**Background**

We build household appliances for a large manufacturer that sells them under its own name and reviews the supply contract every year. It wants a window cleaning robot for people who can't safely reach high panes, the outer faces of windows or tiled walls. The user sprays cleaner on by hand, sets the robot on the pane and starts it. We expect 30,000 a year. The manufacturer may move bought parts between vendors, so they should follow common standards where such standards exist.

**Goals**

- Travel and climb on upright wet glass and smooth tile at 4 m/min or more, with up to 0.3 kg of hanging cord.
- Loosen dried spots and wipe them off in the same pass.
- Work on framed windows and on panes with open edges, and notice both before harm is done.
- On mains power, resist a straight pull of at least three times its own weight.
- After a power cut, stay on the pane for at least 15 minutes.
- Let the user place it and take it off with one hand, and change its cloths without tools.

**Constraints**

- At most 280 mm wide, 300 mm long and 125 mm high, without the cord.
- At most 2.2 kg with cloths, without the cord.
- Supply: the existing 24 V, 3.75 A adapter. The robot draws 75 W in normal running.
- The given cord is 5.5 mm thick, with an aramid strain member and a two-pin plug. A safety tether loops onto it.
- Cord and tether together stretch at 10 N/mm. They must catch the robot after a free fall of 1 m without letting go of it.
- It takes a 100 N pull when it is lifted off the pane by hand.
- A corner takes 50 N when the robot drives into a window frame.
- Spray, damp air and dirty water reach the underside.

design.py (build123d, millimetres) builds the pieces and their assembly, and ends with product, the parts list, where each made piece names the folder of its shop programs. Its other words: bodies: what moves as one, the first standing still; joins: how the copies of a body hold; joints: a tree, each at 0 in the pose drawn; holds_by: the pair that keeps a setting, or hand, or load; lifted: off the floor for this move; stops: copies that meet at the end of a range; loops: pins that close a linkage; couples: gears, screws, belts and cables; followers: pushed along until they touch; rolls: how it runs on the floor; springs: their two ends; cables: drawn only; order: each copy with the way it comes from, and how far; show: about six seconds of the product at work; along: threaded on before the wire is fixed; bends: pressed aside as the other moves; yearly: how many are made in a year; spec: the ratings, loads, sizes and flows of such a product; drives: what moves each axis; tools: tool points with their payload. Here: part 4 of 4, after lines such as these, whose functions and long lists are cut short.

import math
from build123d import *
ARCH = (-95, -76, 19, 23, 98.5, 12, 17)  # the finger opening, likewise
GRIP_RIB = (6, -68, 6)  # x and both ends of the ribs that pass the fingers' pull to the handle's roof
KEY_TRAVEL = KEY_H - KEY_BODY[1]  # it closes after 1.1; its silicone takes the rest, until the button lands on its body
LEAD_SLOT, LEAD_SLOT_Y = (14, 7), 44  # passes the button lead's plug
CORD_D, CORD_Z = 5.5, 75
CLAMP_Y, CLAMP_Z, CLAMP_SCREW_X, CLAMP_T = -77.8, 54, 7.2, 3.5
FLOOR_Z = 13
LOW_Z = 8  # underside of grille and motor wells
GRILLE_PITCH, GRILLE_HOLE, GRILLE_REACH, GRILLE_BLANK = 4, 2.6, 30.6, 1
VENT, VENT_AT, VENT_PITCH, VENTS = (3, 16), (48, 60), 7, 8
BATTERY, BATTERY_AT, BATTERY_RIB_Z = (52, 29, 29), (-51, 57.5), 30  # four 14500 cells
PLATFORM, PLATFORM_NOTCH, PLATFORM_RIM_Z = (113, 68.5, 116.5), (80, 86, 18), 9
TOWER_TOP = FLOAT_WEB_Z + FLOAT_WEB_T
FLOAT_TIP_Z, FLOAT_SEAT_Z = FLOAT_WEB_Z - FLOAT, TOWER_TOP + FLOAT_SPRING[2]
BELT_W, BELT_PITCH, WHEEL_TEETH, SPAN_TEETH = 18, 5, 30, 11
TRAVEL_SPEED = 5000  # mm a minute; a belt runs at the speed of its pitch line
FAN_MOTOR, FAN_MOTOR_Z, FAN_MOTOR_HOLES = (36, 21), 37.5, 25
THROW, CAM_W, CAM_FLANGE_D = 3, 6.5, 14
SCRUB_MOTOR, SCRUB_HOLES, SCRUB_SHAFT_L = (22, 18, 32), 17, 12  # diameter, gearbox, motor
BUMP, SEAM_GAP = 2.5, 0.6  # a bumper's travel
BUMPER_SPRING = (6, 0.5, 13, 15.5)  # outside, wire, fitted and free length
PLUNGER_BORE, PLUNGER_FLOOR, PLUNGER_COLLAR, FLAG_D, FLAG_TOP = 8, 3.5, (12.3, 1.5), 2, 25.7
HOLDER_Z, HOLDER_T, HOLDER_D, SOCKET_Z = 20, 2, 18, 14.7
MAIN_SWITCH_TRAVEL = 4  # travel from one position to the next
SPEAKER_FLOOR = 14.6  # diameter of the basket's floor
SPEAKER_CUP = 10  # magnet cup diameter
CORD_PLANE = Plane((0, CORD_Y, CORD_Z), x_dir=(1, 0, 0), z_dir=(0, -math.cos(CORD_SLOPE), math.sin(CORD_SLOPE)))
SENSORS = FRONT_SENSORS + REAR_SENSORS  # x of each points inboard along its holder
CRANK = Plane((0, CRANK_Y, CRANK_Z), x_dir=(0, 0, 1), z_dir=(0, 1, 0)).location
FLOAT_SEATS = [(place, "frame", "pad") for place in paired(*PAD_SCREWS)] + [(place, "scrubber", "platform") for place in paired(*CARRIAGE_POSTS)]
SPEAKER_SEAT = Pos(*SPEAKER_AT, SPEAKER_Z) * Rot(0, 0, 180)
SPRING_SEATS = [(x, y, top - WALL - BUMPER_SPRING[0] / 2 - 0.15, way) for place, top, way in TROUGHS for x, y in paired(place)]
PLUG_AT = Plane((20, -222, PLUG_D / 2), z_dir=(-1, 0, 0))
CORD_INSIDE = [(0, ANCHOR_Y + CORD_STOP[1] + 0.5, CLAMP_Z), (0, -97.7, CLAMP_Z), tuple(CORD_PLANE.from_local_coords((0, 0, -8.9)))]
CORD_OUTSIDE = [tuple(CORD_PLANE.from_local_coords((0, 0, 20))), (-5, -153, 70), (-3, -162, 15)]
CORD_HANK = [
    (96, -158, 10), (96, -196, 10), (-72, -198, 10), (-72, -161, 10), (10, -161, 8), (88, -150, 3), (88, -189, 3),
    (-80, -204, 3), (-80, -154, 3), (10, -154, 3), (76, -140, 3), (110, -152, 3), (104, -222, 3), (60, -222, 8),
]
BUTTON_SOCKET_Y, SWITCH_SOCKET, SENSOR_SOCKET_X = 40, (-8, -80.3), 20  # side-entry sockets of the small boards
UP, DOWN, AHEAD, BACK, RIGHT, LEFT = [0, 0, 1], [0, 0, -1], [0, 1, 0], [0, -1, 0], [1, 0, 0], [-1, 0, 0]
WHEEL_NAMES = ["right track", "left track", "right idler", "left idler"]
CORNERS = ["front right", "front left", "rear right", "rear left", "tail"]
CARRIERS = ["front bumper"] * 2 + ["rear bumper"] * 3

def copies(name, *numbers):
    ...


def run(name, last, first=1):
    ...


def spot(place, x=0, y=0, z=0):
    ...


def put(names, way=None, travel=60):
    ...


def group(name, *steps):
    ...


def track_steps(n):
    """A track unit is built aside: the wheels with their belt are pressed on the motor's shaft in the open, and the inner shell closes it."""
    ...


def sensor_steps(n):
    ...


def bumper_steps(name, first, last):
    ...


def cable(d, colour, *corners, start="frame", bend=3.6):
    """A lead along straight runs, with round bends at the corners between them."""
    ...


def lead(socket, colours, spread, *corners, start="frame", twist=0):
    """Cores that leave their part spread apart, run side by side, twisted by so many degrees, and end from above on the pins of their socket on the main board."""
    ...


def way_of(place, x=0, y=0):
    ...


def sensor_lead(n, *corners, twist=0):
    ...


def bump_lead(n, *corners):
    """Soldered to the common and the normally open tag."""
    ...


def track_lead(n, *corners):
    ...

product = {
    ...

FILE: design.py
    "springs": [
        *[{"copy": f"Bumper spring-{n + 1}", "from": ["frame", [x, y - way * BUMPER_SPRING[2], z]], "to": [CARRIERS[n], [x, y, z]]} for n, (x, y, z, way) in enumerate(SPRING_SEATS)],
        *[{"copy": f"Plunger spring-{n + 1}", "from": [CARRIERS[n], spot(unit, z=HOLDER_Z)], "to": [f"{CORNERS[n]} plunger", spot(unit, z=PLUNGER_FLOOR)]} for n, unit in enumerate(SENSORS)],
        *[{"copy": f"Float spring-{n + 1}", "from": [on, [*place, FLOAT_SEAT_Z]], "to": [name, [*place, TOWER_TOP]]} for n, (place, on, name) in enumerate(FLOAT_SEATS)],
    ],
    "bends": [["Pad gasket-1", "Pad plate-1"]],
    "drives": [
        *[{"joint": WHEEL_NAMES[n - 1], "by": [f"Track motor-{n}", f"Track shaft-{n}"], "rated": 0.7, "peak": 1.4, "speed": 360 * TRAVEL_SPEED / (60 * BELT_PITCH * WHEEL_TEETH)} for n in (1, 2)],
        {"joint": "fan", "by": ["Fan motor-1", "Fan shaft-1"], "rated": 0.015, "peak": 0.03, "speed": 150000},
        {"joint": "crank", "by": ["Scrub motor-1", "Scrub shaft-1"], "rated": 0.07, "peak": 0.2, "speed": 2400},
    ],
    "tools": [{"on": "Front cloth-1", "at": [0, sum(PLATFORM[1:]) / 2, 0], "payload_kg": 0}],  # it carries only its cloths and its cord
    "rolls": {"along": AHEAD, "wheels": [[WHEEL_NAMES[n - 1], f"Drive wheel-{n}"] for n in (1, 2)]},
    # Rails
    #   24 V, 3.75 A: adapter, four-core cord with two cores to a pole, 4 A fuse on the main board, and a shunt by which the controller holds the whole draw at 3.6 A
    #   14.8 V, 1.6 A: backup battery behind a 3 A fuse; it runs only the fan (22 W, 2.2 kPa) and the controller, for 20 minutes on 75% of its charge;
    #     charged at 0.3 A from 24 V through a blocking diode; a diode from each source feeds the motor rail
    #   motor rail, 24 V or 14.8 V: through a MOSFET that the main switch turns on, so that the switch cuts every drive; a capacitor rides out 0.1 s of contact bounce
    #   3.3 V, 0.6 A: step-down converter on the motor rail
    # Loads, each on the socket of its name; plugs that would harm each other differ in family or in their number of ways
    #   fan, 1.6 A, 2.1 A at most: its own driver on the motor rail; five cores with two returns, speed input and speed output
    #   right and left track, 0.5 A: an H-bridge each, limited to 0.94 A; six cores with the Hall encoder's supply and two channels, which tell a stall
    #   scrubber, 0.25 A: an H-bridge, limited to 0.66 A, whose current the controller reads to cut a stall; two cores
    #   five edge sensors: three cores each to an input; four bump switches: two cores each to an input
    #   button: start and pause key and the light ring, four cores; speaker: two cores from its driver
    #   switch board: main switch, suction sensor and underside lamp, seven cores
    # Leads between two boards are wired pin 1 to pin 1, and are twisted where their route would turn the row of cores over
    # The three leads from the top have loops, so that it can be held open to plug them in
    "cables": [
        cable(CORD_D, "black rubber", *CORD_INSIDE, *CORD_OUTSIDE, *CORD_HANK, tuple(PLUG_AT.origin), bend=3),
        *lead("supply", "red red black black", (1.2, 0, 0), CORD_INSIDE[0], (0, -64.8, CLAMP_Z), (22, -64.8, 55), (22, -97, 55), (40, -97, 55), (40, -42, 55), (2, -42, 55)),
        *lead("battery", "red white black", (1.6, 0, 0), (-32, BATTERY_AT[1] - BATTERY[1] / 2, 36), (-32, 34, 36), (-27, 12, 54), (-24, -12, 54), (-14, -20, 54)),
        *lead("fan", "red black black blue yellow", (1.6, 0, 0), (0, 0.2 - FAN_MOTOR[0] / 2, 55)),
        *lead("scrubber", "red black", way_of(CRANK, y=2 * SCRUB_MOTOR[0] / 3), *[spot(CRANK, z=-sum(SCRUB_MOTOR[1:]) - reach) for reach in (5, 9)], (14, 24, 53), (24, 10, 53), (24, -12, 53)),
        *track_lead(0, (88, -85, 49), (54, -85, 54)),
        *track_lead(1, (-88, 35, 49), (-46, 35, 52), (-46, -40, 54)),
        *lead("button", "blue black red white", (1, 0, 0), (0, BUTTON_SOCKET_Y, 102.4), (0, 46.6, 102.2), (0, 46.6, 90), (0, LEAD_SLOT_Y, 75), (0, LEAD_SLOT_Y, 56.5), (-37, 38, 57.5), (-37, -2, 57.5), (-25, -18, 57.5), twist=100),
        *lead("speaker", "red black", (2, 0, 0), *[spot(SPEAKER_SEAT, 0, -(SPEAKER_FLOOR + SPEAKER_CUP) / 4, -depth) for depth in (3.3, 9)], (-21.5, -101, 55), (-36, -101, 55), (-36, -42, 55), (-14, -42, 55), (-14, -72, 55)),
        *lead("switch board", "white orange blue yellow green black red", (1, 0, 0), (*SWITCH_SOCKET, 26), (SWITCH_SOCKET[0], -98, 26), (-17, -108, 36), (-17, -108, 52), twist=150),
        *sensor_lead(0, (76, 77, 32), (42, 40, 52), twist=-100),
        *sensor_lead(1, (-76, 77, 38), (-60, 76, 51), (-40, 66, 51), (-40, -20, 51), twist=-100),
        *sensor_lead(2, (76, -88, 32), (51, -88, 32), (51, -88, 52)),
        *sensor_lead(3, (-76, -88, 32), (-51, -88, 32), (-51, -88, 52), twist=180),
        *sensor_lead(4, (8, -97, 30), (17, -108, 38), (17, -108, 52)),
        *bump_lead(0, (60, 76, 35), (33, 40, 52)),
        *bump_lead(1, (-60, 78, 40), (-48, 76, 48), (-33, 70, 52)),
        *bump_lead(2, (57, -97.3, 34), (47.5, -97.3, 35), (49.5, -96, 49), (40, -93, 50)),
        *bump_lead(3, (-57, -97.3, 34), (-47.5, -97.3, 35), (-49.5, -96, 49), (-40, -93, 50)),
    ],
    "order": [
        put("Chassis-1"),
        put(["Lens-1", *run("Track gasket", 2)], UP),
        group(
            "switch board", put("Switch board-1"), put(["Main switch-1", "Main switch lever-1"], DOWN, 15), put(["Switch gasket-1", "Port gasket-1"], DOWN, 15),
            put("Slider-1", DOWN, 15),
        ),
        put("@switch board", UP),
        put(run("Board screw", 4), UP),
        *track_steps(1), put("@track 1", UP), *track_steps(2), put("@track 2", UP),
        put(run("Lug screw", 8), UP),
        group("impeller", put("Impeller-1"), put("Shroud-1", DOWN, 10)),
        group(
            "fan", put("Fan cover-1"), put(["Fan motor-1", "Fan shaft-1"], UP, 25), put(run("Fan motor screw", 2), DOWN, 25),
            put("@impeller", DOWN, 20), put("Fan nut-1", DOWN, 15), put("Fan inlet-1", DOWN, 20), put("Fan gasket-1", DOWN, 10),
        ),
        put("@fan", UP),
        put(run("Fan screw", 4), UP),
        group("carriage", put("Carriage-1"), put(copies("Rod bush", 1, 3), RIGHT, 15), put(copies("Rod bush", 2, 4), LEFT, 15), put(run("Rod", 2), RIGHT, 90)),
        put("@carriage", UP),
        group("eccentric", put("Eccentric-1"), put(["Crank bearing inner-1", "Crank bearing outer-1"], AHEAD, 15)),
        group("scrub drive", put("Bridge-1"), put(["Scrub motor-1", "Scrub shaft-1"], BACK, 30), put(run("Scrub motor screw", 2), AHEAD, 25), put("@eccentric", AHEAD, 20), put("Clip-1", DOWN, 10)),
        put("@scrub drive", UP),
        put(run("Bridge screw", 4), UP),
        *[put([f"Bump switch{part}-{n}" for part in ("", " lever", " terminals")], UP) for n in range(1, 5)],
        put(run("Bump switch screw", 4) + run("Bumper spring", 4), UP),
        *[step for n in range(1, 6) for step in sensor_steps(n)],
        bumper_steps("Front bumper", 1, 2), put("@front bumper", UP),
        bumper_steps("Rear bumper", 3, 5), put("@rear bumper", UP),
        put(run("Guide screw", 4), UP),
        put(["Main board-1", "Battery-1"], UP),
        put([*run("Board screw", 8, 5), "Battery pad-1"], UP),
        put("Frame-1", UP),
        group("button board", put("Button board-1"), put(["Key body-1", "Key pin-1"], UP, 10)),
        group(
            "handle", put("Handle-1"), put("Light ring-1", DOWN), put("Button-1", DOWN), put("@button board", DOWN), put(run("Button screw", 2), DOWN),
            put("Grommet-1", [round(v, 3) for v in CORD_PLANE.z_dir], 15), put("Handle liner-1", DOWN),
        ),
        group("panel", put("Panel-1"), put([f"Speaker {part}-1" for part in ("basket", "cone", "gasket", "terminals")], DOWN, 10)),
        group(
            "top", put("Cover-1"), put("Trim-1", UP, 15), put("@panel", UP, 15), put("@handle", UP, 15), put(run("Handle screw", 4), DOWN, 30),
            put("Cord stop-1", DOWN, 20), put("Cord clamp-1", DOWN, 20), put(run("Clamp screw", 2), DOWN, 20),
        ),
        put("@top", UP),
        put(run("Case screw", 6), DOWN),
        put(["Pad gasket-1", *run("Float spring", len(FLOAT_SEATS))], DOWN, 20),
        group("pad plate", put("Pad plate-1"), put("Scraper-1", DOWN, 20)),
        put("@pad plate", DOWN, 30),
        put("Platform-1", DOWN, 30),
        put(run("Pad screw", 5) + run("Platform screw", 4), DOWN, 30),
        put(["Front tape-1", "Rear tape-1"], DOWN, 15),
        group("front cloth", put("Front cloth-1"), put("Front hem-1", DOWN, 10)),
        group("rear cloth", put("Rear cloth-1"), put(["Rear outer hem-1", "Rear inner hem-1"], DOWN, 10)),
        put("@front cloth", DOWN, 15), put("@rear cloth", DOWN, 15),
        put("DC plug-1", LEFT, 30),
    ],
    "show": [
        {"move": {"slider": MAIN_SWITCH_TRAVEL, "button": KEY_TRAVEL}, "seconds": 0.4},
        {"light": True, "move": {"button": 0, "fan": 720}, "seconds": 0.6},
        {"move": {"roll": 200, "fan": 3600, "crank": 3600}, "seconds": 2.5, "steady": True},
        {"move": {"front bumper": BUMP, "fan": 4320}, "seconds": 0.3},
        {"move": {"front bumper": 0, "roll": 0, "fan": 7200, "crank": 7200}, "seconds": 2.5, "steady": True},
    ],
    "spec": {
        "size": [248, None, 110], "grams": 2000, "volts": 24, "watts": 75,
        "loads": [
            {"on": "Handle-1", "newtons": 100, "way": UP},  # pulled off the pane against the suction
            {"on": "Handle liner-1", "newtons": 100, "way": UP, "at": [0, sum(GRIP_RIB[1:]) / 2, ARCH[4]]},  # by the fingers under the arch
            {"on": "Front roller-1", "newtons": 50, "way": BACK},  # the tracks push it against a window frame
            {"on": "Cord stop-1", "newtons": 700, "way": BACK},  # a fall of 1 m on a cord and tether of 10 N/mm
        ],
        "work": [{"drive": "crank", "by": "motor", "out": "scrubber", "travel": 2 * THROW, "newtons": 15, "rated": 70}],
        "flows": [{"of": "air", "bar": 0.03, "in": [0, 2 * GRILLE_PITCH, LOW_Z + 1], "out": [VENT_AT[0] + VENT_PITCH / 2, VENT_AT[1], FLOOR_Z + 1]}],
    },
}
